**Product**
A remote-controlled electric tracked carrier chassis for rough ground, with a flat load deck and a camera mast.

**Who needs it**
Survey, inspection and site-service teams who bolt their own equipment to a ready chassis. They repair it themselves with ordinary hand tools. We expect to sell 40 a year, built to order.

**Load and size**
- Payload: 150 kg on a flat deck of at least 600 x 600 mm, no higher than 300 mm
- At least four M6 fixing points for the load
- At most 1,150 mm long and 850 mm wide, to pass site gates and fit a van
- Empty mass at most 140 kg

**Ground and duty**
- Climbs 30 degrees with full load and mounts a 100 mm kerb
- At least 2.5 km/h
- At least 65 mm clear under the body between the tracks
- Mean ground pressure at most 30 kPa, loaded
- Works in rain and mud, up to 35 °C
- 48 V, to suit the customers' chargers; 2 hours at a mean draw of 600 W

**Camera**
- Lens at least 800 mm above the ground
- The mast takes a 200 N push at its top

**Safety**
- Stays put on the slope if power or radio is lost
- Two people can push a dead machine away without tools
- Emergency stop on the machine to ISO 13850

**Cost and making**
- Build cost at most €9,000, bought units included
- Made by a small metal fabrication shop, with no budget for dedicated tooling and two people to assemble it

## Design

## What 290 kg asks of the tracks
At the brief's limits the machine weighs 140 + 150 = 290 kg, or 2,845 N. Up 30 degrees, gravity takes 1,422 N and rolling resistance, at a tenth of the normal load, 246 N. That is 834 N a track. Speeding up at 0.5 m/s² adds 73 N a track.

Turning on the spot may be as hard. With 746 mm of track on the ground and grip of 0.8, the scrubbing moment is 0.8 x 2,845 x 0.746 / 4 = 424 N m. Over tracks 575 mm apart that is 738 N each, and 880 N with rolling resistance.

## A low deck behind a high sprocket
The hull between the tracks is 470 mm wide, so a deck that stays between them misses the 600 mm. The deck must pass over the tracks, and I make it 684 mm square.

A sprocket at ground level would have its shaft 97 mm up. The gearbox reaches at least 55 mm below that shaft, which leaves 42 mm of clearance against the 65 asked. I raise the shaft to 231 mm. The track then also meets a 100 mm kerb on a rising run, though at a steep 64 degrees.

Now the track passes 328 mm high over the sprocket. A deck above that, with 30 mm tube and 6 mm plate, would stand at 364 mm or more. So the deck starts behind the sprocket, and a hold-down roller brings the upper run down before the deck's front edge. The deck's top comes to 245 mm. The gearboxes and motors fill the raised housing in front, and the brakes, battery and most of the electrics lie under the deck.

## Drives that fit half a hull
Twelve teeth of 42 mm pitch give a pitch radius of 80.2 mm. The climb asks 67 N m a side, 73 while speeding up, and the turn 71. A stock 1,000 W motor gives 3.2 N m at 3,000 rpm. Through 30:1 at 85% that is 81 N m at 100 rpm, or 3.0 km/h.

An in-line drive across the hull doesn't fit. Half the inside width is 232 mm. The flange takes 24 and motor with brake 178, which leaves 30 mm for a 30:1 reducer. A right-angle gearbox lets the motors point rearward and down.

The 25 mm shaft runs in a sealed 6005 bearing on each side of the sprocket. The inner bearing locates it and the outer one slides in its boss. An aluminium flange centres the gearbox on the inner bearing, and its spigot also locates the inner side plate.

The spring-applied brakes hold 4 x 30 = 120 N m a side, where the loaded slope asks 57. A T-handle on the rear wall opens each brake by cable, so that a dead machine rolls.

## Rigid running gear
At 3 km/h I leave out suspension, which saves arms, springs and pivots. Each side has five road wheels at 150 mm pitch, a ramp roller, two carrier rollers and the idler. The bought rubber track is 85 mm wide: 2,845 / (2 x 85 x 746) gives 22 kPa. A 60 mm track would give 32 and miss the target.

If half the machine stands on one road wheel, each end of its axle carries 710 N. The bearing sits 18 mm from the plate's middle, so the bending is 12.8 N m, or 48 MPa in the 15 mm C45 axle with its tapped end. Each road wheel's axle enters both 5 mm side plates, and its end screws clamp plates, sleeves and bearings into one stack.

The wheels are PA6, turned from cast rod. At 640 a year a mould would cost less per wheel, but there is no tooling budget. O-rings keep the bearings' outer rings from creeping in the nylon.

The idler slides in slots, drawn back by an M8 screw at each end of its axle. From a new track's place 16 mm remain, which take up 32 mm of loop, 1.4%.

## Welded steel, one lid for water and one deck for load
Hull, housing and brackets are S235 sheet, cut by laser and folded where needed, then welded and powder coated. The deck frame is 30 mm square tube, with a solid 30 x 20 bar lying flat across it, 210 mm ahead of the middle. The deck is 6 mm aluminium at 7.5 kg; the same plate in steel would weigh 22.

Customers load the deck and bolt to it, so it should not also be the seal. Under it a 2 mm lid with 14 screws closes the bay. Blind bosses stop the lid where its 5 mm sponge strip is squeezed to 3.5. Rubber pads lead deck load through the lid into the middle cross bar.

## A mast on a removable cover
A 200 N push at the top puts 105 N m into the mast's foot. In a 40 x 2 mm tube that is 49 MPa. On the 70 mm screw square it pulls 750 N a screw, too local for 2 mm sheet alone, so a 6 mm backing plate and two ribs spread it to the cover's folds.

## Supply, cables and the stop
The main bought units are the motors, gearboxes, brakes, controller, 48 V 40 Ah battery, tracks, gimbal camera and radio. Plus runs through an 80 A fuse, isolator and contactor to the controller. Motor cables run in clips on the hull's cheeks. The camera lead passes down inside the mast to a sealed plug at its foot.

The stop button cuts contactor and brakes with one contact and the controller's enable input with the other. It sits on the rear wall between guards that stand 8 mm proud of its head. That is too low for ISO 13850, so a second button faces forward on the mast, 650 mm up, and each of its two contacts is in series with one of the first's. Its lead crosses a cover that must lift off, so it has a plug of its own, which doesn't fit the camera's socket. While that plug is out, the machine can't start.

## Building and opening it
The welded hull comes first, then shaft flanges, inner side plates, wheels and drives. The sprockets and tracks follow, then the outer plates, each with its hold-down roller hung on one long screw. Electrics, battery, cover, mast, lid and deck go on last.

To change a track, the owner slides the idler forward, draws out the outer tension screw and takes off the outer plate, and the hold-down roller comes with it. The carrier rollers' inner screws are reached only from inside the hull.

## Check against the brief
**Load and size.** Deck: met, 684 mm square at 245 mm. Payload: met at rest in the frame; with all 150 kg on the centre of the middle cross bar, which spans 467 mm between the hull's walls, it sees 88 MPa. A tube of that size would see 170, and a jolt of 1.4 times the load would bend it for good, so the bar is solid, which adds 2 kg. With all of it on a side rail's middle bush, the rail sees 159 MPa at the hole, against the steel's 235; jolts may call for a thicker wall there. The plate's sag behind that bar, where it spans 537 mm, and jolts on rough ground: to be tested. Fixing points: met, four free M6 bushes. The deck itself has only three screws, so its fourth corner is held only when a load is bolted there. Length: met, 1,017 mm, or 1,028 with the idler right back. Width: met, 747 mm. Mass: the first one must be weighed. Adding up the pieces gives about 131 kg of the 140 allowed.

**Ground.** Slope: torque met, 81 N m against 73; grip is to be tested. The load's centre of mass may lie 172 mm above the deck's middle before the load alone would tip rearward. Turning on the spot on the full slope would ask 1,470 N of one track, but a grip of 0.8 gives it only 985, so the machine must turn on flatter ground. At the controller's full 45 A the motor's peak of 149 would exceed the gearbox's 120, so the controller is set to 36 A. That gives 119.9 at the assumed 85%, but more if the gearbox runs better, so the setting must come down to 30 A, which gives 118 even without losses. Kerb: to be tested. Speed: met, 3.0 km/h. Ground pressure: met, 22 kPa. Clearance: missed at the edges. There are 84 mm under the floor and 74 under the inner tensioner blocks, but the washers on the road wheels' inner axle ends, close beside the side plates, come down to 45. The side plates beside the tracks reach down to 33 mm and will touch in ruts. Road wheels of 140 mm would lift both by the 32 mm needed, but the idler, all the rollers and the track's upper run would have to move: will the buyer accept 33 mm there?

**Duty.** Voltage: met, 48 V. Running time: met in energy, but not on a 35 °C day until the bay is cooled. Charging stops at 90%, to leave room for braking current downhill; a 30 Ah pack would then hold 1,296 Wh where 1,200 are needed, enough only while it is new. The 40 Ah pack still gives 1,382 Wh when worn to 80%. Its cells fit the case of 226 x 300 x 110 mm: at most 112 of 5 Ah, each 21.7 x 70 mm, nested at 22.5 mm pitch in 13 rows of up to nine, take 214 x 256 mm. Rain and mud: to be tested. Heat: missed. The closed bay has no fan and may warm by an estimated 23 K, which at 35 °C makes 58 °C. That leaves the battery little margin to the usual 60 for driving, and is over the usual 45 for charging. So the pack's own protection is set, by its thermistor, to refuse charger and braking current at 43 and to cut the drives at 58. But without braking current the machine can't drive downhill, so the bay needs cooling that keeps the pack under 43 on a 35 °C day. How that heat gets out without letting water in has still to be worked out, and a heat run must prove it.

**Camera.** Height: met, 908 mm. Push: to be tested. The tube sees only 49 MPa, but the cover and its screws must prove stiff enough.

**Safety.** Holding: met in the brakes, 120 N m against 57; grip is to be tested. Springs close them when power fails; that the safety board does so when the radio is lost must be proved on the first machine. Pushing a dead machine: to be tested. ISO 13850: met on height. The rear button is 166 mm above the ground, where the standard asks at least 600; the one on the mast is at 650. The standard also asks at least PL c of the whole stop function, which has yet to be calculated from the data of contactor, brakes and safety board. The model below has neither cooling for the bay nor larger road wheels, and the cooling, the buyer's answer on clearance and the costing hold up its release.

**Cost and making.** Build cost: not costed; prices of the bought units and the shop's hours must be added up against the €9,000 before release. Stock drives, rigid wheels, laser-cut sheet and turned nylon serve it. Tooling: met, no piece needs a mould or die of its own. Assembly by two people: to be tested. Repair with ordinary hand tools: not shown. Keys and spanners undo the screws, but the bearings are pressed in, so we must settle how owners draw them or supply wheels with bearings fitted.

design.py (build123d, millimetres) builds the pieces and their assembly, and ends with product, the parts list, where each made piece names the folder of its shop programs. Its other words: bodies: what moves as one, the first standing still; joins: how the copies of a body hold; joints: a tree, each at 0 in the pose drawn; stops: copies that meet at the end of a range; couples: gears, screws, belts and cables; rolls: how it runs on the floor; cables: drawn only; order: each copy with the way it comes from, and how far; show: about six seconds of the product at work; along: threaded on before the wire is fixed; carries: the load of its use; yearly: how many are made in a year; spec: the ratings, loads, sizes and flows of such a product; drives: what moves each axis; tools: tool points with their payload. Part 1 of 4:

FILE: design.py
"""Tracked carrier chassis with a load deck and a camera mast. x forward, y left, z up."""

import math

from build123d import *


SIDES = (1, -1)  # left, right
CLEAR = {3: 3.4, 4: 4.5, 5: 5.5, 6: 6.6, 8: 9, 10: 11}  # clearance holes, ISO 273
PITCH = {3: 0.5, 4: 0.7, 5: 0.8, 6: 1, 8: 1.25, 10: 1.5}
SUNK_HEAD, SINK = {d: 2.24 * d for d in (3, 6)}, {3: 7, 6: 13.6}  # heads to ISO 10642, and their countersinks
LEAD_IN = 0.5
SHEET, BEND_R = 2, 2
SEAL, SEAL_GAP = (6, 5), 3.5  # sponge strip under lid and cover: width, free height; the room that squeezes it by 30%

# Hull
HULL_Y = 235  # half the width over the cheeks
CHEEK_T = 3
TUB_Y = HULL_Y - CHEEK_T
FLOOR_Z, TAIL_Z, TAIL_X = 86, 116, -770  # undersides; the tail steps up over the inner tensioners
RAMP_X, RAMP_ANGLE = 20, 32
DRAINS = [(-725, 0), (-510, 205), (-263, 0), (-128, 0)]  # one in each bay between the crossmembers, shut by a blind grommet
TUBE, TUBE_WALL, TUBE_R = 30, 2, 4
CROSSMEMBER_X = (-160, -380, -640)
CROSSMEMBER_Z = FLOOR_Z + SHEET + TUBE / 2
PLUG_T, PLUG_PLAY, VENT_D = 12, 0.4, 4

# Deck
DECK, DECK_T, DECK_FRONT, DECK_TOP = 684, 6, -248, 245
DECK_X = DECK_FRONT - DECK / 2
DECK_PITCH = (DECK - TUBE) / 2
DECK_HOLES = [(i * DECK_PITCH, j * DECK_PITCH) for i in (1, 0, -1) for j in SIDES + (0,) if i or j]
DECK_SCREWS = [(DECK_PITCH, DECK_PITCH), (DECK_PITCH, -DECK_PITCH), (-DECK_PITCH, -DECK_PITCH)]
DECK_HOLE_D = 7.5
BUSH_HOLE, BUSH_D, BUSH_L, BUSH_TAP = 12, 11.8, 38, 16  # tapped bushes through the frame, so that no screw squeezes a tube
FRAME_TOP = DECK_TOP - DECK_T
FRAME_Z, FRAME_UNDER = FRAME_TOP - TUBE / 2, FRAME_TOP - TUBE
CROSS_TUBE_X = (DECK_X + DECK_PITCH, CROSSMEMBER_X[1], DECK_X - DECK_PITCH)
HULL_REAR = DECK_FRONT - DECK + TUBE
REAR_X = HULL_REAR + 18  # outside of the rear panel, set in so far that the deck overhangs all its controls
TUBE_SEAT = (26, 6)  # reach and tip of each cheek's bracket under the rear cross tube

# Hatch: a screwed lid of its own seals the battery bay, whatever the deck above it does
LID_PAD = (20, 440, 6)  # one over and one under the lid lead the deck's load past the seal into the middle cross bar
LID_Z = FRAME_TOP - LID_PAD[2] - SHEET
HATCH_Z = LID_Z - LID_PAD[2]  # top of the cheeks, the rear panel and the middle cross bar
MIDDLE_H = 20
MIDDLE_Z = HATCH_Z - MIDDLE_H / 2
HATCH, HATCH_T, HATCH_BAR, HATCH_R = (DECK - 2 * TUBE, 510), LID_PAD[2] - SEAL_GAP, 27, 10
LID_INSET, LID_SCREW_INSET, LID_SEAL_INSET, LID_HOLE = 2, 10, 21, 7  # insets from the edge of the hatch frame
LID_SCREW_X, LID_SCREW_Y = (size / 2 - LID_SCREW_INSET for size in HATCH)
LID_SCREWS = [(k * LID_SCREW_X / 2, s * LID_SCREW_Y) for s in SIDES for k in range(-2, 3)] + [(e * LID_SCREW_X, s * LID_SCREW_Y / 3) for e in SIDES for s in SIDES]
SCREW_BOSS_HEAD, SCREW_BOSS_L, SCREW_BOSS_TAP = (14, SEAL_GAP), 20, (6, 13, 16)  # blind; the lid is screwed down onto the heads, which set the squeeze

# Drive housing
HOUSING_REAR, HOUSING_FRONT, HOUSING_TOP, HOUSING_LOW, HOUSING_CHAMFER = -243, 58, 328, 166, 35
COVER_LIP, COVER_PLAY = 30, 0.6
LEDGE_W = 16  # the seal's seat, all round the housing's mouth
WELD_NUT, WELD_COLLAR = (6, 11, 5), (8, 0.75)  # DIN 929: thread, flats, height; the collar's hole and height
COVER_SCREW_Z, COVER_SCREW_Y = HOUSING_TOP - 19, (-180, 0, 180)
NUT_BAR, NUT_BAR_TONGUE = (10, 420, 4), (33, 204)  # it stiffens the nose against the seal, and reaches over the ledge to two screw bosses
NUT_BAR_X, NUT_BAR_SCREW_Y = 33, (-90, 90)
NUT_BAR_Z = HOUSING_LOW + SHEET + SCREW_BOSS_L - NUT_BAR[2] / 2
BULKHEAD_X = HOUSING_REAR + SHEET  # its rear face
BULKHEAD_FOOT = 14
AERIAL_X, AERIAL_Y, AERIAL_L, SMA_D, SMA_HOLE = -108, 102, 168, 6.35, 6.5  # SMA bulkhead socket, 1/4-36
SMA_L, SMA_REACH = 11, 5  # the socket's thread, and how far it enters the aerial, which tightens on its end

# Track: 12 links a turn of the sprocket
TRACK_W, TRACK_PITCH, BELT_T = 85, 42, 10
BAR_H, BAR_STEP, BAR_FOOT, BAR_TIP, BLOCK_W = 12, 7, 19, 13, 14
RIB_H, RIB_W, RIB_PITCH = 1, 2.4, 5
TOOTH_H, TOOTH_FOOT, TOOTH_TIP = 14, (18, 24), (8, 18)  # length, width
TRACK_T = BELT_T + BAR_H
TRACK_LINKS = 54
SAG_R, SLACK_R, SLACK_X = 2000, 50, -184  # the upper run dips ahead of the hold-down roller and sags onto the rear carrier roller
SPROCKET_PHASE = 0  # angle of one link above the sprocket's level

# Running gear
PLATE_T, PLATE_GAP = 5, 95
TRACK_Y = HULL_Y + PLATE_T + PLATE_GAP / 2
PLATE_OUT = PLATE_GAP / 2 + PLATE_T  # from the track's middle to a plate's outer face
WHEEL_D, WHEEL_W, IDLER_D, HOLD_DOWN_D = 76, 76, 140, 42
GROOVE_W, GROOVE_DEEP, WHEEL_EDGE = 28, 16, 1.5
ROAD_Z, ROAD_FIRST, ROAD_PITCH = TRACK_T + WHEEL_D / 2, -85, 150
ROAD = [(ROAD_FIRST - k * ROAD_PITCH, ROAD_Z) for k in range(5)]
RAMP_ROLLER = (-28, 114)
CARRIER_Z = 120
CARRIERS = [(ROAD_FIRST - k * ROAD_PITCH, CARRIER_Z) for k in (1.5, 3.5)]
HOLD_DOWN = (-201, CARRIER_Z + WHEEL_D / 2 + TRACK_T + HOLD_DOWN_D / 2)
ROLLERS = [RAMP_ROLLER, *CARRIERS, HOLD_DOWN]
STATIONS = ROAD + ROLLERS
IDLER = (-831, TRACK_T + IDLER_D / 2)
SPROCKET = (-12, 231)
PLATE_LOW, PLATE_R, PLATE_SHOULDER = 33, 57, 223
PLATE_OUTLINE = [  # circles that the edge wraps; a negative radius is a hollow
    (-840, PLATE_LOW + PLATE_R, PLATE_R), (-75, PLATE_LOW + 35, 35), (-65, 211, 110), (*SPROCKET, PLATE_R),
    (-90, PLATE_SHOULDER + 20, -20), (-204, PLATE_SHOULDER - 25, 25), (-268, PLATE_LOW + 2 * PLATE_R + 25, -25)]
B6202, B6004, B6005 = (15, 35, 11, 21.4), (20, 42, 12, 27), (25, 47, 12, 32)  # bore, outside, width, over the inner ring
SLEEVE_L = 10
BEARING_OUT = PLATE_GAP / 2 - SLEEVE_L
SEAT_PLAY, SHOULDER_H = 0.2, 2.5
NYLON_PRESS, METAL_PRESS, JOURNAL_PRESS = 0.08, 0.012, 0.008  # interference: outer ring in nylon and in metal (M7), inner ring (k6)
CORD, CORD_GROOVE = 1.5, (2, 1.2)  # an O-ring, squeezed 20%, keeps each outer ring from creeping when the nylon is warm or wet
AXLE_COLLAR, ROLLER_PILOT, AXLE_PLAY = 19, 10, 0.4  # every axle enters both plates
AXLE_L = 2 * PLATE_OUT - 1  # the end screws clamp the sleeves, not the axle
ROAD_TAP, ROLLER_TAP = (10, 20, 24), (6, 16, 19)  # thread, its depth, drilled depth
WHEEL_SLEEVE, IDLER_SLEEVE = (15.2, 20, SLEEVE_L), (16.2, 26, SLEEVE_L - 0.15)  # the idler slides until its nuts draw the plates in
IDLER_FLANGE = (36, 4)  # of the sleeve; it bears on the plate beside the slot
HOLD_DOWN_GROOVE = (3, 0.8)
HOLD_DOWN_BORE, HOLD_DOWN_SCREW = 7, 120  # one screw through the axle clamps both its ends, into a nut inside the cheek
JACK_TIP, JACK_L = (-230, 200), 25  # a screw on each cheek pushes the inner plate against the drive flange, as the track does
JACK_BLOCK, JACK_TAB, JACK_PAD, JACK_T = (12, 14), 8, (10, 12), 6  # width from the cheek, height; the tab locates the block in the cheek
JACK_GAP, TAB_PLAY = 6, 0.2
WHEEL_RECESS, IDLER_RECESS = (48, 64, 4), (56, 124, 8)  # a ring in each face: inside, outside, depth
WELD_BEAD = 4
BLOCK_PITCH = (TRACK_W - BLOCK_W) / 3 - 1

# Tensioner
TENSION_RANGE = (-20, 30)  # a new track is taut at -4, which leaves 32 of loop to take up; all the way forward to change the track
TENSIONER_L, TENSIONER_H, TENSIONER_T, TENSIONER_REAR, TENSIONER_R = 86, 36, 16, -35, 5
SLOT_W, IDLER_END_D, IDLER_COLLAR = 16.4, 15.9, 25
SLOT_MID, SLOT_L = sum(TENSION_RANGE) / 2, TENSION_RANGE[1] - TENSION_RANGE[0] + IDLER_END_D
IDLER_STUD, IDLER_RELIEF = 18, (7.6, 3)  # M10
IDLER_SHOULDER = PLATE_OUT + TENSIONER_T - 0.5
TENSION_SCREW_Y, TENSION_SCREW_L, TENSION_HOLE = PLATE_OUT + TENSIONER_T / 2, 90, 8.5

# Sprocket and drive shaft
TEETH, SPROCKET_T = 12, 20
PITCH_R = TEETH * TRACK_PITCH / (2 * math.pi)
RIM_D = round(2 * PITCH_R - BELT_T, 1)
POCKET_DEEP, POCKET_W, POCKET_R, TIP_R = TOOTH_H + 1.5, 20, 7, 2  # parallel flanks meet the track's teeth at their feet
RIM_BORE, RIM_BOSS, RIM_WEB, RIM_PCD = 80, 119, 18, 98
RIM_RECESS, RIM_RIB, RIM_CORNER = 136, 4, 7  # pockets in the face, with a rib for each tooth
RIM_HOLE, RIM_SLEEVE = 10.5, (6.5, 10, RIM_WEB)  # the screws clamp steel sleeves, and the nylon can swell
HUB_D, HUB_FLANGE, HUB_FLANGE_T, HUB_PCD, HUB_NOSE = 44, 78, 10, 61, 31
SHAFT_D, COLLAR_D, SHAFT_SLIP = B6005[0], 30, 0.02
SHAFT_IN, COLLAR_IN, COLLAR_OUT = 128, 231, 252  # distances from the middle of the chassis
BOSS_NOSE = PLATE_T + 2
HUB_OUT = PLATE_OUT - BOSS_NOSE
BEARING_END = TRACK_Y + HUB_OUT + B6005[2]
SHAFT_OUT = BEARING_END - 0.5  # the end washer clamps bearing and hub against the collar
SHAFT_TAP, CENTRE_DEEP = (6, 16, 19), 4
END_WASHER_D, END_WASHER_T = 30, 5
KEY_W, KEY_H, KEY_L, KEY_SHAFT, KEY_HUB = 8, 7, 50, 4, 3.3  # DIN 6885 for a 25 shaft
KEY_Y = (172, TRACK_Y)
BOSS_D, BOSS_H, BOSS_EDGE, BOSS_EYE = 76, 10, 2, 35
SPIGOT_D, SPIGOT_HOLE = 60, 60.4
FLANGE_D, FLANGE_T, FLANGE_EYE, SEAL_W = 110, 24, 40, 7
FLANGE_NOSE = CHEEK_T + PLATE_T
FLANGE_TAP, FLANGE_SCREW_ROOM = 12, 12  # two screws hold the flange on the cheek, their heads in holes of the inner plate
DOWEL, DOWEL_PROUD = (6, 16), 6  # ISO 2338; it clocks the gearbox on the flange
FIXED_SEAT, FLOATING_SEAT, FLOAT = B6005[1] - METAL_PRESS, B6005[1] + 0.02, 2  # the inner bearing locates the shaft, the outer one slides in its boss
BORE_CLIP, SHAFT_CLIP = (49.5, 1.85, 1.75), (23.9, 1.3, 1.2)  # groove, its width, thickness: DIN 472 for 47 and DIN 471 for 25

# Gearbox, motor and brake
MOTOR_DIP = 18  # the motors point rearward and down
GEAR_BOX, GEAR_W, GEAR_R, GEAR_PCD, GEAR_PILOT = 110, 96, 30, 85, 70
GEAR_Y = TUB_Y - FLANGE_T - GEAR_W / 2
GEAR_NECK, GEAR_REACH = 86, 120
BEVEL_RATIO, PLANET_RATIO = 3, 10
MOTOR_D, MOTOR_L, MOTOR_FLANGE, MOTOR_FLANGE_T, MOTOR_PCD, MOTOR_PILOT, MOTOR_SHAFT = 86, 140, 90, 10, 100, 60, 14
MOTOR_ROTOR = (46, 90)
FRICTION_PLATE_T = 1.5
BRAKE_Z = MOTOR_L + FRICTION_PLATE_T
BRAKE_D, BRAKE_L, BRAKE_PCD, BRAKE_DISC, BRAKE_PLATE, BRAKE_HUB = 87, 36.3, 72, 6, 5, 24
MOTOR_NM, MOTOR_RPM, MOTOR_AMPS, PEAK_AMPS, GEAR_EFFICIENCY = 3.2, 3000, 24.5, 36, 0.85  # the controller is set to this peak, which keeps the gearbox under its 120 N m

# Hand release: a handle on the rear panel pulls each brake open by a Bowden cable
YOKE_Z, YOKE_R, YOKE_T, YOKE_W, YOKE_BOSS, YOKE_PIN = 16, 46.5, 3, 10, 6, 6
LEVER_D, LEVER_L, LEVER_COLLAR = 6, 72, (8, 5)  # collar: flats, height
RELEASE_ANGLE, RELEASE_PULL = 12, 15
ADJUSTER_L, ADJUSTER_HEAD, ADJUSTER_NUT = 45, (9, 10), (6, 10, 3.2)
HANDLE_D, HANDLE_DEEP, HANDLE_ROD, HANDLE_GRIP, HANDLE_GAP = 12, 45, 6, (12, 50, 12), 22

# Mast
MAST_X, MAST_D, MAST_WALL, MAST_L = -87, 40, 2, 517
MAST_PLATE, MAST_PLATE_T, FOOT_PITCH, HEAD_PITCH, FOOT_R, HEAD_R = 88, 4, 70, 74, 4, 7
GUSSET = (22, 20)
MAST_CABLE_HOLE, MAST_EXIT_DROP = 30, 36
GROMMET_HOLE, GROMMET_BORE, GROMMET_D, GROMMET_LIP, GROMMET_SKIN = 8, 5, 12, 1.8, 0.8
M12_THREAD, M12_HOLE, M12_FACE, M12_TAIL, M12_REACH, M12_PLUG = 16, 16.2, 4, 19, 8.5, (20, 55)  # the camera lead's socket and plug, IEC 61076-2-101
BACKING, BACKING_T = 120, 6
COVER_RIB_X, COVER_RIB_H, COVER_RIB_END, COVER_RIB_T = (-218, 20), 24, 10, 4
COVER_RIB_Y = ((BACKING + COVER_RIB_T) / 2, 208)  # one pair leads a push on the mast to the cover's folds, one holds its edges down on the seal
MAST_LOW = HOUSING_TOP + MAST_PLATE_T
MAST_TOP = MAST_LOW + MAST_L
HEAD_TOP = MAST_TOP + 2 * MAST_PLATE_T
MAST_STOP_Z, STOP_PLATE, STOP_BOX, STOP_BOX_FEET = 650, (40, 104, 6), (72, 72, 52), [(0, 44), (0, -44)]  # the second stop button, at a height to ISO 13850
STOP_GLAND, STOP_SOCKET_X = (16, 12), 0  # its lead has a socket and plug of the camera's size, but coded otherwise

# Gimbal camera, from the top of the mast head
GIMBAL_BASE, GIMBAL_PITCH, GIMBAL_POST = 44, 34, 12
GIMBAL_SOCKETS = [(-2, 8), (6, 5)]  # y, width: supply and commands; video
PAN_D, PAN_Z, PAN_TOP = 23, 18, 27
EYE_Z, ROLL_X, ROLL_L, BARREL_D, TILT_X = 51, -5, 17, 23, 12
BARREL_Y = (-22, -4, 20)  # tilt motor's end, joint, camera's end

# Handset, lying on the deck
HANDSET_AT, HANDSET_LEAN = (-346, -14), 7
HANDSET_L, HANDSET_W, HANDSET_H, HANDSET_SLOPE, HANDSET_SLAB = 138, 186, 48, 10, 27
STICK_X, STICK_Y = 40, 55
HANDSET_AERIAL_Y, HANDSET_AERIAL_L = 54, 135

# Battery and electrics
BATTERY, PAD_T = (226, 300, 110), 3
BATTERY_X = (CROSSMEMBER_X[1] + CROSSMEMBER_X[2]) / 2
BATTERY_Z = FLOOR_Z + SHEET + PAD_T
CARRY, CARRY_T, CARRY_X = (16, 124, 26), 4, 50  # the pack's two handles
STRAP_W, STRAP_FOOT, STRAP_PITCH, STUD_HOLE = 60, 30, 36, 7
FOAM, FOAM_FITTED, FOAM_Y = (56, 40, 6), 4, 125  # squeezed by a third under the strap
STRAP_Y = BATTERY[1] / 2 + 1 + SHEET / 2
STRAP_STUDS = [(BATTERY_X + i * STRAP_PITCH / 2, s * (STRAP_Y + STRAP_FOOT - 11)) for s in SIDES for i in SIDES]
TRAY, TRAY_Z = (206, 440), TAIL_Z + SHEET
TRAY_X = CROSSMEMBER_X[2] + TUBE / 2 - 2 - TRAY[0] / 2
TRAY_TOP = TRAY_Z + SHEET
TRAY_STUDS = [(x, s * (TRAY[1] / 2 - 12)) for x in (CROSSMEMBER_X[2], TRAY_X - TRAY[0] / 2 + 12) for s in SIDES]
FOOT_T = 3  # of the bought units
CONTROLLER, CONTROLLER_AT = (100, 220, 48), (-682, 0)
CONTROLLER_FEET = [(i * 22 - 12, j * (CONTROLLER[1] / 2 - 8)) for i in SIDES for j in SIDES]
CONTACTOR_AT, CONTACTOR_FEET, CONTACTOR_H = (-775, 90), [(0, 31), (0, -31)], 58
FUSE_AT, FUSE_FEET, FUSE_H = (-775, 184), [(0, 24), (0, -24)], 26
FUSE_BLOCK, FUSE_BLOCK_AT, FUSE_BLOCK_FEET = (44, 28, 24), (-775, 33), [(30, 0), (-30, 0)]
CONVERTER, CONVERTER_AT, CONVERTER_FEET = (60, 64, 30), (-785, -150), [(0, 41), (0, -41)]
BOARD, BOARD_T, BOARD_AT, BOARD_LIFT = (90, 100), 1.6, (-785, -40), 8
BOARD_HOLES = [(i * (BOARD[0] / 2 - 5), j * (BOARD[1] / 2 - 5)) for i in SIDES for j in SIDES]
BOARD_PLUGS = {"mast stop": (0, 0), "supply": (-36, -30), "stop": (-36, -10), "start": (-36, 8), "contactor": (-36, 27.5),
               "right brake": (36, -30), "controller": (36, -8), "radio": (36, 10), "left brake": (36, 30)}
UNIT_STUDS = [(at[0] + x, at[1] + y) for at, feet in ((CONTROLLER_AT, CONTROLLER_FEET), (CONTACTOR_AT, CONTACTOR_FEET), (FUSE_AT, FUSE_FEET), (FUSE_BLOCK_AT, FUSE_BLOCK_FEET), (CONVERTER_AT, CONVERTER_FEET)) for x, y in feet]
CLINCH_STUD_HOLE, STANDOFF_D = 5, 4.2
PANEL_Z, PANEL_HOLE = 166, 22.3  # IEC 60947-5-1
START_Y, METER_Y, SOCKET_Y, ISOLATOR_Y, RELEASE_Y, BREATHER_UP = -155, -100, 95, 150, 200, 30
METER, SOCKET_D, START_D, BREATHER_D = (58, 28), 20, 19, 12
STOP_H, STOP_DISC = 39, (60, 1)
GUARD_GAP, GUARD_T, GUARD_R = 120, 5, 15  # room for a hand or a boot between the guards
GUARD_L = REAR_X - HULL_REAR + TUBE  # they end flush with the deck, 8 beyond the stop button's head, so that a wall or step never reaches it
CLIP_D, CLIP_W, CLIP_T, CLIP_LINER, CLIP_SCREW = 10, 12, 0.8, 1.5, 13
CLIPS = [(-450, 153), (-420, 126)]  # on each cheek, for the phases and for the thin leads
CLIP_STUDS = [(x, z - CLIP_SCREW) for x, z in CLIPS]
RECEIVER, RECEIVER_X, RECEIVER_PITCH = (42, 52, 14), -190, 64  # under the cover, with the aerials and the mast

UP = (Align.CENTER, Align.CENTER, Align.MIN)
DOWN = (Align.CENTER, Align.CENTER, Align.MAX)


# ---------------------------------------------------------------- outlines
def wrapped(circles):
    """Lines and arcs of a taut loop, anticlockwise round circles (x, y, r)."""
    runs = []
    for (x0, y0, r0), (x1, y1, r1) in zip(circles, circles[1:] + circles[:1]):
        way = math.atan2(y1 - y0, x1 - x0) - math.asin((r1 - r0) / math.hypot(x1 - x0, y1 - y0))
        out = Vector(math.sin(way), -math.cos(way))
        runs.append((Vector(x0, y0) + out * r0, Vector(x1, y1) + out * r1, Vector(math.cos(way), math.sin(way))))
    edges = []
    for (a, b, way), (c, _, _) in zip(runs, runs[1:] + runs[:1]):
        edges.append(Edge.make_line(a, b))
        if (c - b).length > 1e-6:
            edges.append(Edge.make_tangent_arc(b, way, c))
    return edges


def rounded(corners):
    """The face inside corners (x, y, radius)."""
    circles = []
    for before, (x, y, r), after in zip(corners[-1:] + corners[:-1], corners, corners[1:] + corners[:1]):
        here = Vector(x, y)
        a, b = (Vector(*before[:2]) - here).normalized(), (Vector(*after[:2]) - here).normalized()
        centre = here + (a + b).normalized() * (r / math.sin(math.radians(a.get_angle(b)) / 2))
        circles.append((centre.X, centre.Y, math.copysign(r, b.cross(a).Z)))
    return Face(Wire(wrapped(circles)))


def folded(path, thick=SHEET, inside=BEND_R):
    """The section of a sheet whose middle follows path."""
    ways = [(Vector(*b) - Vector(*a)).normalized() for a, b in zip(path, path[1:])]
    right, left = [], []
    for point, a, b in zip(path, ways[:1] + ways, ways + ways[-1:]):
        mitre, turn = Vector(a.Y + b.Y, -a.X - b.X) * (thick / 2 / (1 + a.dot(b))), a.cross(b).Z
        for side, corners in ((1, right), (-1, left)):
            at = Vector(*point) + mitre * side
            corners.append((at.X, at.Y, 0 if abs(turn) < 1e-9 else inside + thick * (turn * side > 0)))
    return rounded(right + left[::-1])


def half_section(points):
    """The half section (radius, z) of a round piece."""
    with BuildSketch(Plane.XZ) as section:
        Polygon(*points, align=None)
    return section.sketch


def both_ends(half):
    """A half section from its upper half."""
    return half + [(r, -z) for r, z in half[::-1]]


def rim_edges(part, d):
    return [e for e in part.edges().filter_by(GeomType.CIRCLE) if abs(2 * e.radius - d) < 1e-3]


def tapped(size, deep, drilled):
    """Half section of a blind tapped hole below z = 0, from its mouth to the drill's point."""
    core = (size - PITCH[size]) / 2
    return [(size / 2, 0), (size / 2, -deep), (core, -deep), (core, -drilled), (0, -drilled - core * math.tan(math.radians(20)))]


def mouth(under, inset=0):
    """The path so far under the cover's outside, from the bulkhead to the floor, or inset from both."""
    front, top, slope = HOUSING_FRONT - under, HOUSING_TOP - under, HOUSING_CHAMFER - under * (2 - math.sqrt(2))
    return [(BULKHEAD_X + SHEET + inset, top), (front - slope, top), (front, top - slope), (front, HOUSING_LOW + SHEET + inset)]


MID = SHEET / 2
SLANT = MID * math.tan(math.radians(22.5))
RAMP_SHIFT = MID * math.tan(math.radians(RAMP_ANGLE / 2))
RAMP_FOOT = RAMP_X - (HOUSING_LOW - FLOOR_Z) / math.tan(math.radians(RAMP_ANGLE))
TAIL_FOOT = TAIL_X + TAIL_Z - FLOOR_Z
FLOOR_PATH = [(REAR_X + SHEET, TAIL_Z + MID), (TAIL_X + SLANT, TAIL_Z + MID), (TAIL_FOOT + SLANT, FLOOR_Z + MID), (RAMP_FOOT - RAMP_SHIFT, FLOOR_Z + MID),
              (RAMP_X - RAMP_SHIFT, HOUSING_LOW + MID), (HOUSING_FRONT - SHEET - COVER_PLAY, HOUSING_LOW + MID)]
COVER_PATH = [(HOUSING_REAR + MID, HOUSING_TOP - COVER_LIP), (HOUSING_REAR + MID, HOUSING_TOP - MID), (HOUSING_FRONT - HOUSING_CHAMFER - SLANT, HOUSING_TOP - MID),
              (HOUSING_FRONT - MID, HOUSING_TOP - HOUSING_CHAMFER - SLANT), (HOUSING_FRONT - MID, HOUSING_LOW)]
BULKHEAD_PATH = [(BULKHEAD_X - BULKHEAD_FOOT, FRAME_UNDER - MID), (BULKHEAD_X + MID, FRAME_UNDER - MID), (BULKHEAD_X + MID, HOUSING_TOP - SHEET - BEND_R)]
LEDGE_PATH = mouth(SHEET + SEAL_GAP + MID, LEDGE_W)
STRAP_TOP = BATTERY_Z + BATTERY[2] + FOAM_FITTED + MID
STRAP_PATH = [(-STRAP_Y - STRAP_FOOT, FLOOR_Z + SHEET + MID), (-STRAP_Y, FLOOR_Z + SHEET + MID), (-STRAP_Y, STRAP_TOP),
              (STRAP_Y, STRAP_TOP), (STRAP_Y, FLOOR_Z + SHEET + MID), (STRAP_Y + STRAP_FOOT, FLOOR_Z + SHEET + MID)]
FOOT_HOLES = [(i * FOOT_PITCH / 2, j * FOOT_PITCH / 2) for i in SIDES for j in SIDES]
HEAD_HOLES = [(i * HEAD_PITCH / 2, j * HEAD_PITCH / 2) for i in SIDES for j in SIDES]
GIMBAL_HOLES = [(i * GIMBAL_PITCH / 2, j * GIMBAL_PITCH / 2) for i in SIDES for j in SIDES]
GEAR_SCREWS, FLANGE_SCREWS = ([(SPROCKET[0] + GEAR_PCD / 2 * math.cos(a), SPROCKET[1] + GEAR_PCD / 2 * math.sin(a)) for a in (math.radians(MOTOR_DIP + turn) for turn in turns)]
                              for turns in ((45, 135, 225, 315), (0, 180)))


# ---------------------------------------------------------------- hull and deck
def make_hull_cheek():
    front, top, play = HOUSING_FRONT - SHEET - COVER_PLAY, HOUSING_TOP - SHEET, 0.3
    slope = HOUSING_CHAMFER - SHEET + 2 * SLANT
    notch_front, notch_rear, first, last = CROSS_TUBE_X[1] + TUBE / 2 + play, CROSS_TUBE_X[1] - TUBE / 2 - play, DECK_FRONT - TUBE - play, HULL_REAR + play
    notch_low, (reach, tip) = HATCH_Z - MIDDLE_H, TUBE_SEAT
    with BuildPart() as cheek:
        with BuildSketch():
            add(rounded([(last, TAIL_Z, 3), (TAIL_X, TAIL_Z, 2), (TAIL_FOOT, FLOOR_Z, 4), (RAMP_FOOT, FLOOR_Z, 4), (RAMP_X, HOUSING_LOW, 2), (front, HOUSING_LOW, 0),
                         (front, top - slope, 3), (front - slope, top, 3), (BULKHEAD_X, top, 3), (BULKHEAD_X, FRAME_UNDER, 2), (first, FRAME_UNDER, 2), (first, HATCH_Z, 0),
                         (notch_front, HATCH_Z, 0), (notch_front, notch_low, 2), (notch_rear, notch_low, 2), (notch_rear, HATCH_Z, 0), (last, HATCH_Z, 0),
                         (last, FRAME_UNDER, 2), (last - reach, FRAME_UNDER, 2), (last - reach, FRAME_UNDER - tip, 2), (last, FRAME_UNDER - tip - reach, 10)]))
            with Locations((JACK_TIP[0] - JACK_GAP - JACK_T / 2, JACK_TIP[1])):
                Rectangle(JACK_T + TAB_PLAY, JACK_TAB + TAB_PLAY, mode=Mode.SUBTRACT)
        extrude(amount=CHEEK_T)
        for places, d in (([SPROCKET], SPIGOT_HOLE), (GEAR_SCREWS, CLEAR[8]), (FLANGE_SCREWS, CLEAR[6]), ([(x, CROSSMEMBER_Z) for x in CROSSMEMBER_X], CLEAR[10]),
                          (CARRIERS, CLEAR[6] + 1), ([HOLD_DOWN], WELD_COLLAR[0]), (CLIP_STUDS, CLINCH_STUD_HOLE)):
            with Locations(*places):
                Hole(d / 2)
    return cheek.part


def make_hull_floor():
    with BuildPart() as floor:
        with BuildSketch(Plane.XZ):
            add(folded(FLOOR_PATH))
        extrude(amount=TUB_Y, both=True)
        with Locations(*[(NUT_BAR_X, y, HOUSING_LOW) for y in NUT_BAR_SCREW_Y]):
            Hole(CLEAR[6] / 2 + 0.5)
        with Locations(*[(x, y, FLOOR_Z) for x, y in DRAINS]):
            Hole(GROMMET_HOLE / 2)
        with Locations(*[(x, y, TAIL_Z) for x, y in STRAP_STUDS + TRAY_STUDS[2:]]):
            Hole(CLINCH_STUD_HOLE / 2)
    return floor.part


def make_bulkhead():
    """The housing's rear wall; its foot forms a gutter under the deck frame"""
    with BuildPart() as wall:
        with BuildSketch(Plane.XZ):
            add(folded(BULKHEAD_PATH))
        extrude(amount=TUB_Y, both=True)
        with Locations(Plane.YZ.offset(BULKHEAD_X)):
            with Locations(*[(y, COVER_SCREW_Z) for y in COVER_SCREW_Y]):
                Hole(WELD_COLLAR[0] / 2)
    return wall.part


def make_rear_panel():
    """Carries the stop button, start button, meter, charging socket, isolator, breather and release handles"""
    with BuildPart() as panel:
        with BuildSketch():
            with Locations((0, (TAIL_Z + HATCH_Z) / 2)):
                Rectangle(2 * TUB_Y, HATCH_Z - TAIL_Z)
            with Locations((METER_Y, PANEL_Z)):
                RectangleRounded(METER[0] + 0.4, METER[1] + 0.4, 1, mode=Mode.SUBTRACT)
        extrude(amount=SHEET)
        for places, d in (([(0, PANEL_Z), (ISOLATOR_Y, PANEL_Z)], PANEL_HOLE), ([(SOCKET_Y, PANEL_Z)], SOCKET_D + 0.3), ([(START_Y, PANEL_Z)], START_D + 0.3),
                          ([(SOCKET_Y, PANEL_Z + BREATHER_UP)], BREATHER_D + 0.3), ([(s * RELEASE_Y, PANEL_Z) for s in SIDES], HANDLE_D + 0.3)):
            with Locations(*places):
                Hole(d / 2)
    return panel.part


def make_stop_guard():
    """x = 0 lies on the rear panel; its top bears under the rear cross tube"""
    with BuildPart() as guard:
        with BuildSketch():
            add(rounded([(0, TAIL_Z, 0), (0, FRAME_UNDER, 0), (-GUARD_L, FRAME_UNDER, 2), (-GUARD_L, TAIL_Z, GUARD_R)]))
        extrude(amount=GUARD_T)
    return guard.part


def square_tube(length, holes, d=BUSH_HOLE):
    """Tube along x, with upright holes."""
    with BuildPart() as tube:
        with BuildSketch(Plane.YZ):
            RectangleRounded(TUBE, TUBE, TUBE_R)
            RectangleRounded(TUBE - 2 * TUBE_WALL, TUBE - 2 * TUBE_WALL, TUBE_R - TUBE_WALL, mode=Mode.SUBTRACT)
        extrude(amount=length / 2, both=True)
        for x in holes:
            with Locations((x, 0, 0)):
                Hole(d / 2)
    return tube.part


def make_crossmember():
    return square_tube(2 * TUB_Y, [0], VENT_D)


def make_deck_rail():
    return square_tube(DECK - 2 * SHEET, [-DECK_PITCH, 0, DECK_PITCH])


def make_deck_cross_tube():
    return square_tube(DECK - 2 * TUBE, [0])


def make_middle_cross_bar():
    """Solid, it lies flat under the hatch, between two caps on the rails; its level holes take the adjusters of the release cables"""
    with BuildPart() as bar:
        Box(DECK - 2 * (TUBE + SHEET), MIDDLE_H, TUBE)
        chamfer(bar.edges().filter_by(Axis.X).group_by(Axis.Y)[0], 2)  # clears the round corners of the cheeks' notches
        with Locations(*[(s * GEAR_Y, 0, 0) for s in SIDES]):
            Hole(CLEAR[6] / 2)
    return bar.part


def make_deck_bush():
    """z = 0 is its top; it is open below, so that rain runs through."""
    with BuildPart() as bush:
        Cylinder(BUSH_D / 2, BUSH_L, align=DOWN)
        Hole((6 - PITCH[6]) / 2)
        Hole(6 / 2, BUSH_TAP)
    return bush.part


def make_crossmember_plug():
    with BuildPart() as plug:
        with BuildSketch():
            RectangleRounded(TUBE - 2 * TUBE_WALL - PLUG_PLAY, TUBE - 2 * TUBE_WALL - PLUG_PLAY, TUBE_R - 1)
        extrude(amount=PLUG_T)
        Hole(10 / 2)
    return plug.part


def make_rail_cap():
    with BuildPart() as cap:
        with BuildSketch():
            RectangleRounded(TUBE, TUBE, TUBE_R)
        extrude(amount=SHEET)
    return cap.part


def make_deck_plate():
    with BuildPart() as deck:
        with BuildSketch():
            RectangleRounded(DECK, DECK, 3)
        extrude(amount=DECK_T)
        with Locations(*DECK_HOLES):
            Hole(DECK_HOLE_D / 2)
    return deck.part


def hatch_outline(inset, corner):
    with BuildSketch() as outline:
        RectangleRounded(HATCH[0] - 2 * inset, HATCH[1] - 2 * inset, corner)
    return outline.sketch


def make_hatch_frame():
    """The seat of the lid's seal, welded on the cheeks and the rear panel and between the cross tubes"""
    with BuildPart() as frame:
        extrude(hatch_outline(0, 3), HATCH_T)
        extrude(hatch_outline(HATCH_BAR, HATCH_R), HATCH_T, mode=Mode.SUBTRACT)
        with Locations(*LID_SCREWS):
            Hole(BUSH_HOLE / 2)
    return frame.part


def make_hatch_lid():
    with BuildPart() as lid:
        extrude(hatch_outline(LID_INSET, 6), SHEET)
        with Locations(*LID_SCREWS):
            Hole(LID_HOLE / 2)
    return lid.part


def make_lid_seal():
    """Drawn free; z = 0 lies under the lid. The screws stay outside it"""
    wide, high = SEAL
    with BuildPart() as seal:
        for inset, mode in ((LID_SEAL_INSET - wide / 2, Mode.ADD), (LID_SEAL_INSET + wide / 2, Mode.SUBTRACT)):
            extrude(hatch_outline(inset, HATCH_R + HATCH_BAR - inset), -high, mode=mode)
    return seal.part


def make_lid_pad():
    with BuildPart() as pad:
        with BuildSketch():
            RectangleRounded(*LID_PAD[:2], 4)
        extrude(amount=LID_PAD[2])
    return pad.part


def make_screw_boss():
    """z = 0 is its face"""
    r, (head, high) = BUSH_D / 2, SCREW_BOSS_HEAD
    with BuildPart() as boss:
        revolve(half_section([(0, -SCREW_BOSS_L), (r - LEAD_IN, -SCREW_BOSS_L), (r, LEAD_IN - SCREW_BOSS_L), (r, -high), (head / 2, -high), (head / 2, 0), *tapped(*SCREW_BOSS_TAP)]), Axis.Z)
    return boss.part


def make_seal_ledge():
    """Along each cheek, under the cover's edge; water that passes the edge runs down it outside the seal, and out at the nose"""
    with BuildPart() as ledge:
        with BuildSketch(Plane.XZ):
            add(folded(LEDGE_PATH))
        extrude(amount=LEDGE_W / 2, both=True)
    return ledge.part


def make_ledge_bar():
    """From cheek to cheek at the ends of the ledges, along the bulkhead and across the nose"""
    with BuildPart() as bar:
        Box(LEDGE_W, 2 * TUB_Y, SHEET)
    return bar.part


def make_cover_seal():
    """Drawn free, on the middle of ledges and bars; the cover presses square on it"""
    wide, high = SEAL
    inset = (LEDGE_W - wide) / 2
    path = mouth(SHEET + SEAL_GAP - high / 2, inset)
    with BuildPart() as seal:
        with BuildSketch(Plane.XZ):
            add(folded(path, high, BEND_R + SHEET))
        extrude(amount=TUB_Y - inset, both=True)
        with Locations((path[0][0] + wide, 0, path[-1][1] + wide)):
            Box(DECK, 2 * (TUB_Y - inset - wide), DECK, align=(Align.MIN, Align.CENTER, Align.MIN), mode=Mode.SUBTRACT)
    return seal.part


def make_housing_cover():
    with BuildPart() as cover:
        with BuildSketch(Plane.XZ):
            add(folded(COVER_PATH))
        extrude(amount=HULL_Y, both=True)
        with Locations((MAST_X, 0, HOUSING_TOP)):
            Hole(M12_HOLE / 2)
            with Locations(*FOOT_HOLES):
                Hole(CLEAR[6] / 2 + 0.5)
        with Locations((STOP_SOCKET_X, 0, HOUSING_TOP)):
            Hole(M12_HOLE / 2)
        with Locations(*[(AERIAL_X, s * AERIAL_Y, HOUSING_TOP) for s in SIDES]):
            Hole(SMA_HOLE / 2)
        with Locations(Plane.YZ.offset(HOUSING_REAR)):
            with Locations(*[(y, COVER_SCREW_Z) for y in COVER_SCREW_Y]):
                Hole(CLEAR[6] / 2 + 0.5, 2 * SHEET)
    return cover.part


def make_cover_rib():
    (rear, front), top = COVER_RIB_X, HOUSING_TOP - SHEET
    with BuildPart() as rib:
        with BuildSketch():
            add(rounded([(rear, top - COVER_RIB_END, 3), (MAST_X - BACKING / 2, top - COVER_RIB_H, 20), (MAST_X + BACKING / 2, top - COVER_RIB_H, 20),
                         (front, top - COVER_RIB_END, 3), (front, top, 0), (rear, top, 0)]))
        extrude(amount=COVER_RIB_T)
    return rib.part


def make_cover_nut_bar():
    front = HOUSING_FRONT - SHEET
    half = [(front, NUT_BAR[1] / 2, 0), (front - NUT_BAR[0], NUT_BAR[1] / 2, 3), (front - NUT_BAR[0], NUT_BAR_TONGUE[1] / 2, 5), (front - NUT_BAR_TONGUE[0], NUT_BAR_TONGUE[1] / 2, 8)]
    with BuildPart() as bar:
        with BuildSketch():
            add(rounded(half + [(x, -y, r) for x, y, r in half[::-1]]))
        extrude(amount=NUT_BAR[2])
        with Locations(*[(NUT_BAR_X, y) for y in NUT_BAR_SCREW_Y]):
            Hole(BUSH_HOLE / 2)
    return bar.part


def make_jack_block():
    """The screw's axis is z; the tab at -x is plug welded in the cheek."""
    with BuildPart() as block:
        with BuildSketch() as outline:
            Rectangle(*JACK_BLOCK)
            fillet(outline.vertices().group_by(Axis.X)[-1], 3)
            with Locations((-JACK_BLOCK[0] / 2, 0)):
                Rectangle(CHEEK_T, JACK_TAB, align=(Align.MAX, Align.CENTER))
        extrude(amount=JACK_T)
        Hole(6 / 2)
    return block.part


def make_jack_pad():
    """Welded in a notch of the inner plate, it takes the whole tip of the screw, square on"""
    with BuildPart() as pad:
        with BuildSketch() as outline:
            with Locations((-JACK_BLOCK[0] / 2, 0)):
                Rectangle(*JACK_PAD, align=(Align.MIN, Align.CENTER))
            fillet(outline.vertices().group_by(Axis.X)[-1], 2)
        extrude(amount=JACK_T)
    return pad.part


# ---------------------------------------------------------------- mast
def square_plate(size, thick, corner, *patterns):
    with BuildPart() as plate:
        with BuildSketch():
            RectangleRounded(size, size, corner)
        extrude(amount=thick)
        for places, d in patterns:
            with Locations(*places):
                Hole(d / 2)
    return plate.part


def make_mast_backing_plate():
    return square_plate(BACKING, BACKING_T, 10, (FOOT_HOLES, 6), ([(0, 0)], MAST_CABLE_HOLE))


def make_mast_foot():
    return square_plate(MAST_PLATE, MAST_PLATE_T, FOOT_R, (FOOT_HOLES, CLEAR[6]), ([(0, 0)], MAST_CABLE_HOLE))


def make_mast_head():
    return square_plate(MAST_PLATE, MAST_PLATE_T, HEAD_R, (HEAD_HOLES, CLEAR[5]))


def make_gimbal_plate():
    with BuildPart() as plate:
        add(square_plate(MAST_PLATE, MAST_PLATE_T, HEAD_R, (HEAD_HOLES, CLEAR[5])))
        with Locations(*[Location((x, y, 0), (180, 0, 0)) for x, y in GIMBAL_HOLES]):
            CounterSinkHole(CLEAR[3] / 2, SINK[3] / 2, counter_sink_angle=90)
    return plate.part


def make_mast_tube():
    with BuildPart() as tube:
        Cylinder(MAST_D / 2, MAST_L, align=UP)
        Hole(MAST_D / 2 - MAST_WALL)
        with Locations(Location((-MAST_D / 2, 0, MAST_L - MAST_EXIT_DROP), (0, -90, 0))):
            Hole(GROMMET_HOLE / 2, MAST_D / 4)  # the camera lead leaves here
    return tube.part


def make_mast_gusset():
    with BuildPart() as gusset:
        with BuildSketch():
            Polygon((0, 0), (GUSSET[0], 0), (GUSSET[0], 2), (2, GUSSET[1]), (0, GUSSET[1]), align=None)
        extrude(amount=MAST_PLATE_T)
    return gusset.part


def make_mast_stop_plate():
    """Welded upright on the front of the tube, it carries the second stop button"""
    with BuildPart() as plate:
        with BuildSketch():
            RectangleRounded(*STOP_PLATE[:2], 4)
        extrude(amount=STOP_PLATE[2])
        with Locations(*STOP_BOX_FEET):
            Hole(6 / 2)
    return plate.part


def make_mast_bead():
    """The fillet weld on the foot between two gussets, which is left as laid."""
    r, side = MAST_D / 2, MAST_PLATE_T / 2
    with BuildPart() as bead:
        revolve(half_section([(r, 0), (r + WELD_BEAD, 0), (r, WELD_BEAD)]), Axis.Z)
        for plane, way in ((Plane.XZ, -1), (Plane.YZ, 1)):
            with BuildSketch(plane):
                Polygon((side, 0), (side + WELD_BEAD - 1, 0), (side, WELD_BEAD - 1), align=None)
            extrude(amount=way * (r + GUSSET[0] - WELD_BEAD))
        Cylinder(r, MAST_D, mode=Mode.SUBTRACT)
        with Locations((side, side)):
            Box(MAST_PLATE, MAST_PLATE, WELD_BEAD, align=Align.MIN, mode=Mode.INTERSECT)
    return bead.part


# ---------------------------------------------------------------- running gear
def side_plate(*patterns):
    with BuildPart() as plate:
        with BuildSketch():
            add(Face(Wire(wrapped(PLATE_OUTLINE))))
            with Locations((IDLER[0] + SLOT_MID, IDLER[1])):
                SlotOverall(SLOT_L + 1, SLOT_W + 0.4, mode=Mode.SUBTRACT)
        extrude(amount=PLATE_T)
        for places, d in (([SPROCKET], SPIGOT_HOLE), (ROAD, B6202[0] + AXLE_PLAY), (ROLLERS, ROLLER_PILOT + AXLE_PLAY), *patterns):
            with Locations(*places):
                Hole(d / 2)
    return plate.part


def make_outer_side_plate():
    return side_plate()


def make_inner_side_plate():
    with BuildPart() as plate:
        add(side_plate((GEAR_SCREWS, CLEAR[8]), (FLANGE_SCREWS, FLANGE_SCREW_ROOM), ([(x, CROSSMEMBER_Z) for x in CROSSMEMBER_X], CLEAR[10])))
        with Locations(JACK_TIP):
            Box(2 * JACK_T, JACK_PAD[1] + TAB_PLAY, PLATE_T, align=UP, mode=Mode.SUBTRACT)
    return plate.part


def make_tensioner_block():
    """The idler axle stands at the origin; the ends of the slot are its stops."""
    with BuildPart() as block:
        with BuildSketch():
            with Locations((TENSIONER_REAR + TENSIONER_L / 2, 0)):
                RectangleRounded(TENSIONER_L, TENSIONER_H, TENSIONER_R)
            with Locations((SLOT_MID, 0)):
                SlotOverall(SLOT_L, SLOT_W, mode=Mode.SUBTRACT)
        extrude(amount=TENSIONER_T / 2, both=True)
        with Locations(Plane.YZ):
            Hole(TENSION_HOLE / 2)
    return block.part


def make_block_bead():
    """The fillet weld along the top or the bottom of an outer tensioner block, which is left as laid."""
    with BuildPart() as bead:
        with BuildSketch(Plane.YZ):
            Polygon((0, 0), (WELD_BEAD, 0), (0, WELD_BEAD), align=None)
        extrude(amount=TENSIONER_L / 2 - TENSIONER_R, both=True)
    return bead.part


def wheel_bore(width, bearing, press=NYLON_PRESS):
    """Upper half of a wheel's bore: the shoulder, and the seat with its lead-in."""
    seat, floor = (bearing[1] - press) / 2, BEARING_OUT - bearing[2] - SEAT_PLAY
    return [(seat + LEAD_IN, width / 2), (seat, width / 2 - LEAD_IN), (seat, floor), (seat - SHOULDER_H, floor)]


def cord_z(bearing):
    return BEARING_OUT - bearing[2] / 2


def grooved_wheel(d, bearing, recess):
    r, edge, root = d / 2, WHEEL_EDGE, d / 2 - GROOVE_DEEP
    face, floor = WHEEL_W / 2, WHEEL_W / 2 - recess[2]
    dish = [(recess[1] / 2, face), (recess[1] / 2, floor), (recess[0] / 2, floor), (recess[0] / 2, face)]
    with BuildPart() as wheel:
        revolve(half_section(both_ends([(root, GROOVE_W / 2), (r, GROOVE_W / 2), (r, face - edge), (r - edge, face), *dish, *wheel_bore(WHEEL_W, bearing)])), Axis.Z)
        with Locations(*[(0, 0, s * cord_z(bearing)) for s in SIDES]):
            Cylinder(bearing[1] / 2 + CORD_GROOVE[1], CORD_GROOVE[0], mode=Mode.SUBTRACT)
    return wheel.part


def make_road_wheel():
    return grooved_wheel(WHEEL_D, B6202, WHEEL_RECESS)  # also the ramp and carrier rollers


def make_idler():
    return grooved_wheel(IDLER_D, B6004, IDLER_RECESS)


def make_hold_down_roller():
    r, (wide, deep) = HOLD_DOWN_D / 2, HOLD_DOWN_GROOVE
    with BuildPart() as roller:
        revolve(half_section(both_ends([(r, TRACK_W / 2 - 1), (r - 1, TRACK_W / 2), *wheel_bore(TRACK_W, B6202, METAL_PRESS)])), Axis.Z)
        with BuildSketch(Plane.XZ):  # between the paths of the tread blocks
            with Locations(*[(r, k * BLOCK_PITCH) for k in (-1, 0, 1)]):
                Rectangle(2 * deep, wide)
        revolve(axis=Axis.Z, mode=Mode.SUBTRACT)
    return roller.part


def journal(bearing, collar, end):
    """Upper half of an axle, from its collar to the end of the bearing's seat."""
    r, shoulder = (bearing[0] + JOURNAL_PRESS) / 2, BEARING_OUT - bearing[2]
    return [(collar / 2, shoulder), (r, shoulder), (r, end - LEAD_IN), (r - LEAD_IN, end)]


def axle_end(d, start, end):
    return [(d / 2, start), (d / 2, end - LEAD_IN), (d / 2 - LEAD_IN, end)]


ROAD_OUTSIDE = journal(B6202, AXLE_COLLAR, AXLE_L / 2)
ROLLER_OUTSIDE = journal(B6202, AXLE_COLLAR, PLATE_GAP / 2 - 0.5) + axle_end(ROLLER_PILOT, PLATE_GAP / 2 - 0.5, AXLE_L / 2)
IDLER_OUTSIDE = journal(B6004, IDLER_COLLAR, BEARING_OUT - 0.5) + axle_end(IDLER_END_D, BEARING_OUT - 0.5, IDLER_SHOULDER)


def wheel_axle(outside, tap):
    with BuildPart() as axle:
        revolve(half_section(both_ends(outside + [(r, z + AXLE_L / 2) for r, z in tapped(*tap)])), Axis.Z)
    return axle.part


def make_road_wheel_axle():
    return wheel_axle(ROAD_OUTSIDE, ROAD_TAP)


def make_roller_axle():
    return wheel_axle(ROLLER_OUTSIDE, ROLLER_TAP)

def make_hold_down_axle():
    with BuildPart() as axle:
        revolve(half_section(both_ends(ROLLER_OUTSIDE + [(HOLD_DOWN_BORE / 2, AXLE_L / 2)])), Axis.Z)
    return axle.part


def make_idler_axle():
    tip = IDLER_SHOULDER + IDLER_STUD
    relief, relief_end = IDLER_RELIEF[0] / 2, IDLER_SHOULDER + IDLER_RELIEF[1]
    with BuildPart() as axle:
        revolve(half_section(both_ends([*IDLER_OUTSIDE, (relief, IDLER_SHOULDER), (relief, relief_end), (5, relief_end), (5, tip - 1), (4, tip), (0, tip)])), Axis.Z)
        with Locations(*[Location((0, 0, s * TENSION_SCREW_Y), (0, 90, 0)) for s in SIDES]):
            Hole(8 / 2)  # tapped for the tension screws
    return axle.part


def ring(bore, outside, length):
    with BuildPart() as part:
        Cylinder(outside / 2, length, align=UP)
        Hole(bore / 2)
    return part.part


def make_wheel_sleeve():
    return ring(*WHEEL_SLEEVE)


def make_idler_sleeve():
    """z = 0 faces the plate."""
    with BuildPart() as sleeve:
        add(ring(*IDLER_SLEEVE))
        add(ring(IDLER_SLEEVE[0], *IDLER_FLANGE))
    return sleeve.part


# ---------------------------------------------------------------- sprocket and drive
def make_sprocket_plate():
    with BuildPart() as plate:
        with BuildSketch() as outline:
            Circle(RIM_D / 2)
            with PolarLocations(RIM_D / 2, TEETH):
                RectangleRounded(2 * POCKET_DEEP, POCKET_W, POCKET_R, mode=Mode.SUBTRACT)
            fillet([corner for corner in outline.vertices() if Vector(corner).length > RIM_D / 2 - 1], TIP_R)
        extrude(amount=SPROCKET_T / 2, both=True)
        Hole(HUB_D / 2 + 0.15)
        with PolarLocations(HUB_PCD / 2, 4, 45):
            Hole(8 / 2)
        with PolarLocations(RIM_PCD / 2, 6, 180 / TEETH):
            Hole(6 / 2)
    return plate.part


RIM_FACE, RIM_BACK = (WHEEL_W - SPROCKET_T) / 2, (GROOVE_W - SPROCKET_T) / 2


def rim_pocket():
    """The pocket about +x, between two ribs; it runs out into the bore."""
    half = math.pi / TEETH
    apex = RIM_RIB / 2 / math.sin(half)
    with BuildSketch() as pocket:
        Polygon((apex, 0), *[(apex + RIM_D, -s * RIM_D * math.tan(half)) for s in SIDES], align=None)
        Circle(RIM_RECESS / 2, mode=Mode.INTERSECT)
        fillet(pocket.vertices().filter_by(lambda corner: abs(corner.Y) > 1), RIM_CORNER)
    return pocket.sketch


def make_sprocket_rim():
    r, edge, pocket = RIM_D / 2, WHEEL_EDGE, rim_pocket()
    with BuildPart() as rim:
        revolve(half_section([(RIM_BORE / 2, 0), (RIM_BOSS / 2, 0), (RIM_BOSS / 2, RIM_BACK), (r - edge, RIM_BACK), (r, RIM_BACK + edge), (r, RIM_FACE - edge), (r - edge, RIM_FACE),
                              (RIM_BORE / 2, RIM_FACE)]), Axis.Z)
        with BuildSketch(Plane.XY.offset(RIM_WEB)):
            with PolarLocations(0, TEETH):
                add(pocket)
        extrude(amount=RIM_FACE - RIM_WEB, mode=Mode.SUBTRACT)
        with PolarLocations(RIM_PCD / 2, 3):
            Hole(RIM_HOLE / 2)
    return rim.part


def make_rim_sleeve():
    return ring(*RIM_SLEEVE)


HUB_IN = COLLAR_OUT - TRACK_Y
HUB_NOSE_Z, HUB_FLANGE_Z = HUB_OUT - 5, SPROCKET_T / 2 + HUB_FLANGE_T


def make_sprocket_hub():
    r, bore, c = HUB_D / 2, SHAFT_D / 2, LEAD_IN
    with BuildPart() as hub:
        revolve(half_section([(bore + c, HUB_IN), (r - c, HUB_IN), (r, HUB_IN + c), (r, SPROCKET_T / 2), (HUB_FLANGE / 2, SPROCKET_T / 2), (HUB_FLANGE / 2, HUB_FLANGE_Z), (r, HUB_FLANGE_Z),
                              (r, HUB_NOSE_Z - 4), (HUB_NOSE / 2 + 2.5, HUB_NOSE_Z), (HUB_NOSE / 2, HUB_NOSE_Z + 2.5), (HUB_NOSE / 2, HUB_OUT), (bore, HUB_OUT), (bore, HUB_IN + c)]), Axis.Z)
        with Locations((bore, 0)):
            Box(2 * KEY_HUB, KEY_W, 2 * PLATE_GAP, mode=Mode.SUBTRACT)
        with PolarLocations(HUB_PCD / 2, 4, 45):
            Hole(CLEAR[8] / 2)
    return hub.part


JOURNAL_R, SLIP_R, SHAFT_SEAT = (SHAFT_D + JOURNAL_PRESS) / 2, (SHAFT_D - SHAFT_SLIP) / 2, COLLAR_IN - B6005[2] - 4
SHAFT_INBOARD = [(SLIP_R - 1, SHAFT_IN), (SLIP_R, SHAFT_IN + 1), (SLIP_R, SHAFT_SEAT - LEAD_IN), (JOURNAL_R, SHAFT_SEAT), (JOURNAL_R, COLLAR_IN)]
SHAFT_OUTBOARD = [(COLLAR_D / 2, COLLAR_OUT - 1.5), (COLLAR_D / 2 - LEAD_IN, COLLAR_OUT), (SLIP_R, COLLAR_OUT), (SLIP_R, SHAFT_OUT - LEAD_IN), (SLIP_R - LEAD_IN, SHAFT_OUT)]


def make_drive_shaft():
    """z is the distance from the middle of the chassis."""
    centre = [(0, SHAFT_IN + CENTRE_DEEP), (CENTRE_DEEP * math.tan(math.radians(30)), SHAFT_IN)]
    with BuildPart() as shaft:
        revolve(half_section([*centre, *SHAFT_INBOARD, (COLLAR_D / 2, COLLAR_IN), *SHAFT_OUTBOARD, *[(a, z + SHAFT_OUT) for a, z in tapped(*SHAFT_TAP)]]), Axis.Z)
        with BuildSketch(Plane.YZ.offset(SHAFT_D / 2 - KEY_SHAFT)):
            with Locations(*[(0, y) for y in KEY_Y]):
                SlotOverall(KEY_L, KEY_W, rotation=90)
        extrude(amount=KEY_H, mode=Mode.SUBTRACT)
        with Locations((0, 0, COLLAR_IN - B6005[2] - SHAFT_CLIP[1])):
            add(ring(SHAFT_CLIP[0], COLLAR_D, SHAFT_CLIP[1]), mode=Mode.SUBTRACT)
    return shaft.part


def make_shaft_end_washer():
    with BuildPart() as washer:
        Cylinder(END_WASHER_D / 2, END_WASHER_T, align=UP)
        with Locations((0, 0, END_WASHER_T)):
            CounterSinkHole(CLEAR[6] / 2, SINK[6] / 2, counter_sink_angle=90)
    return washer.part


FLANGE_SEAT = COLLAR_IN - B6005[2] - TUB_Y
PILOT_DEEP = 4


def make_drive_flange():
    """Centres the gearbox on the inner bearing; z = 0 lies on the cheek."""
    r, seat, c = FLANGE_D / 2, FIXED_SEAT / 2, LEAD_IN
    with BuildPart() as flange:
        revolve(half_section([(GEAR_PILOT / 2 + c, -FLANGE_T), (r, -FLANGE_T), (r, 0), (SPIGOT_D / 2, 0), (SPIGOT_D / 2, FLANGE_NOSE - c), (SPIGOT_D / 2 - c, FLANGE_NOSE), (seat + c, FLANGE_NOSE),
                              (seat, FLANGE_NOSE - c), (seat, FLANGE_SEAT), (FLANGE_EYE / 2, FLANGE_SEAT), (FLANGE_EYE / 2, PILOT_DEEP - FLANGE_T), (GEAR_PILOT / 2, PILOT_DEEP - FLANGE_T), (GEAR_PILOT / 2, c - FLANGE_T)]), Axis.Z)
        with Locations((0, 0, FLANGE_SEAT + B6005[2])):
            Cylinder(BORE_CLIP[0] / 2, BORE_CLIP[1], align=UP, mode=Mode.SUBTRACT)
        with PolarLocations(GEAR_PCD / 2, 4, 45):
            Hole(CLEAR[8] / 2)
        with PolarLocations(GEAR_PCD / 2, 2):
            Hole((6 - PITCH[6]) / 2)
            Hole(6 / 2, FLANGE_TAP)
        with Locations((0, GEAR_PCD / 2)):
            Hole((DOWEL[0] - METAL_PRESS) / 2)
    return flange.part


BOSS_SEAT = B6005[2] - BOSS_NOSE + FLOAT


def make_bearing_boss():
    """z = 0 lies on the outer plate."""
    r, seat, c = BOSS_D / 2, FLOATING_SEAT / 2, LEAD_IN
    with BuildPart() as boss:
        revolve(half_section([(seat + c, -BOSS_NOSE), (SPIGOT_D / 2 - c, -BOSS_NOSE), (SPIGOT_D / 2, c - BOSS_NOSE), (SPIGOT_D / 2, 0), (r, 0), (r, BOSS_H - BOSS_EDGE), (r - BOSS_EDGE, BOSS_H),
                              (BOSS_EYE / 2, BOSS_H), (BOSS_EYE / 2, BOSS_SEAT), (seat, BOSS_SEAT), (seat, c - BOSS_NOSE)]), Axis.Z)
    return boss.part


def make_boss_bead():
    """The fillet weld round the boss, which is left as laid."""
    r = BOSS_D / 2
    with BuildPart() as bead:
        revolve(half_section([(r, 0), (r + WELD_BEAD, 0), (r, WELD_BEAD)]), Axis.Z)
    return bead.part


# ---------------------------------------------------------------- inside the hull
def make_battery_pad():
    with BuildPart() as pad:
        with BuildSketch():
            RectangleRounded(BATTERY[0] - 10, BATTERY[1] - 10, 10)
        extrude(amount=PAD_T)
    return pad.part


def make_strap_pad():
    with BuildPart() as pad:
        with BuildSketch():
            RectangleRounded(*FOAM[:2], 4)
        extrude(amount=FOAM[2])
    return pad.part
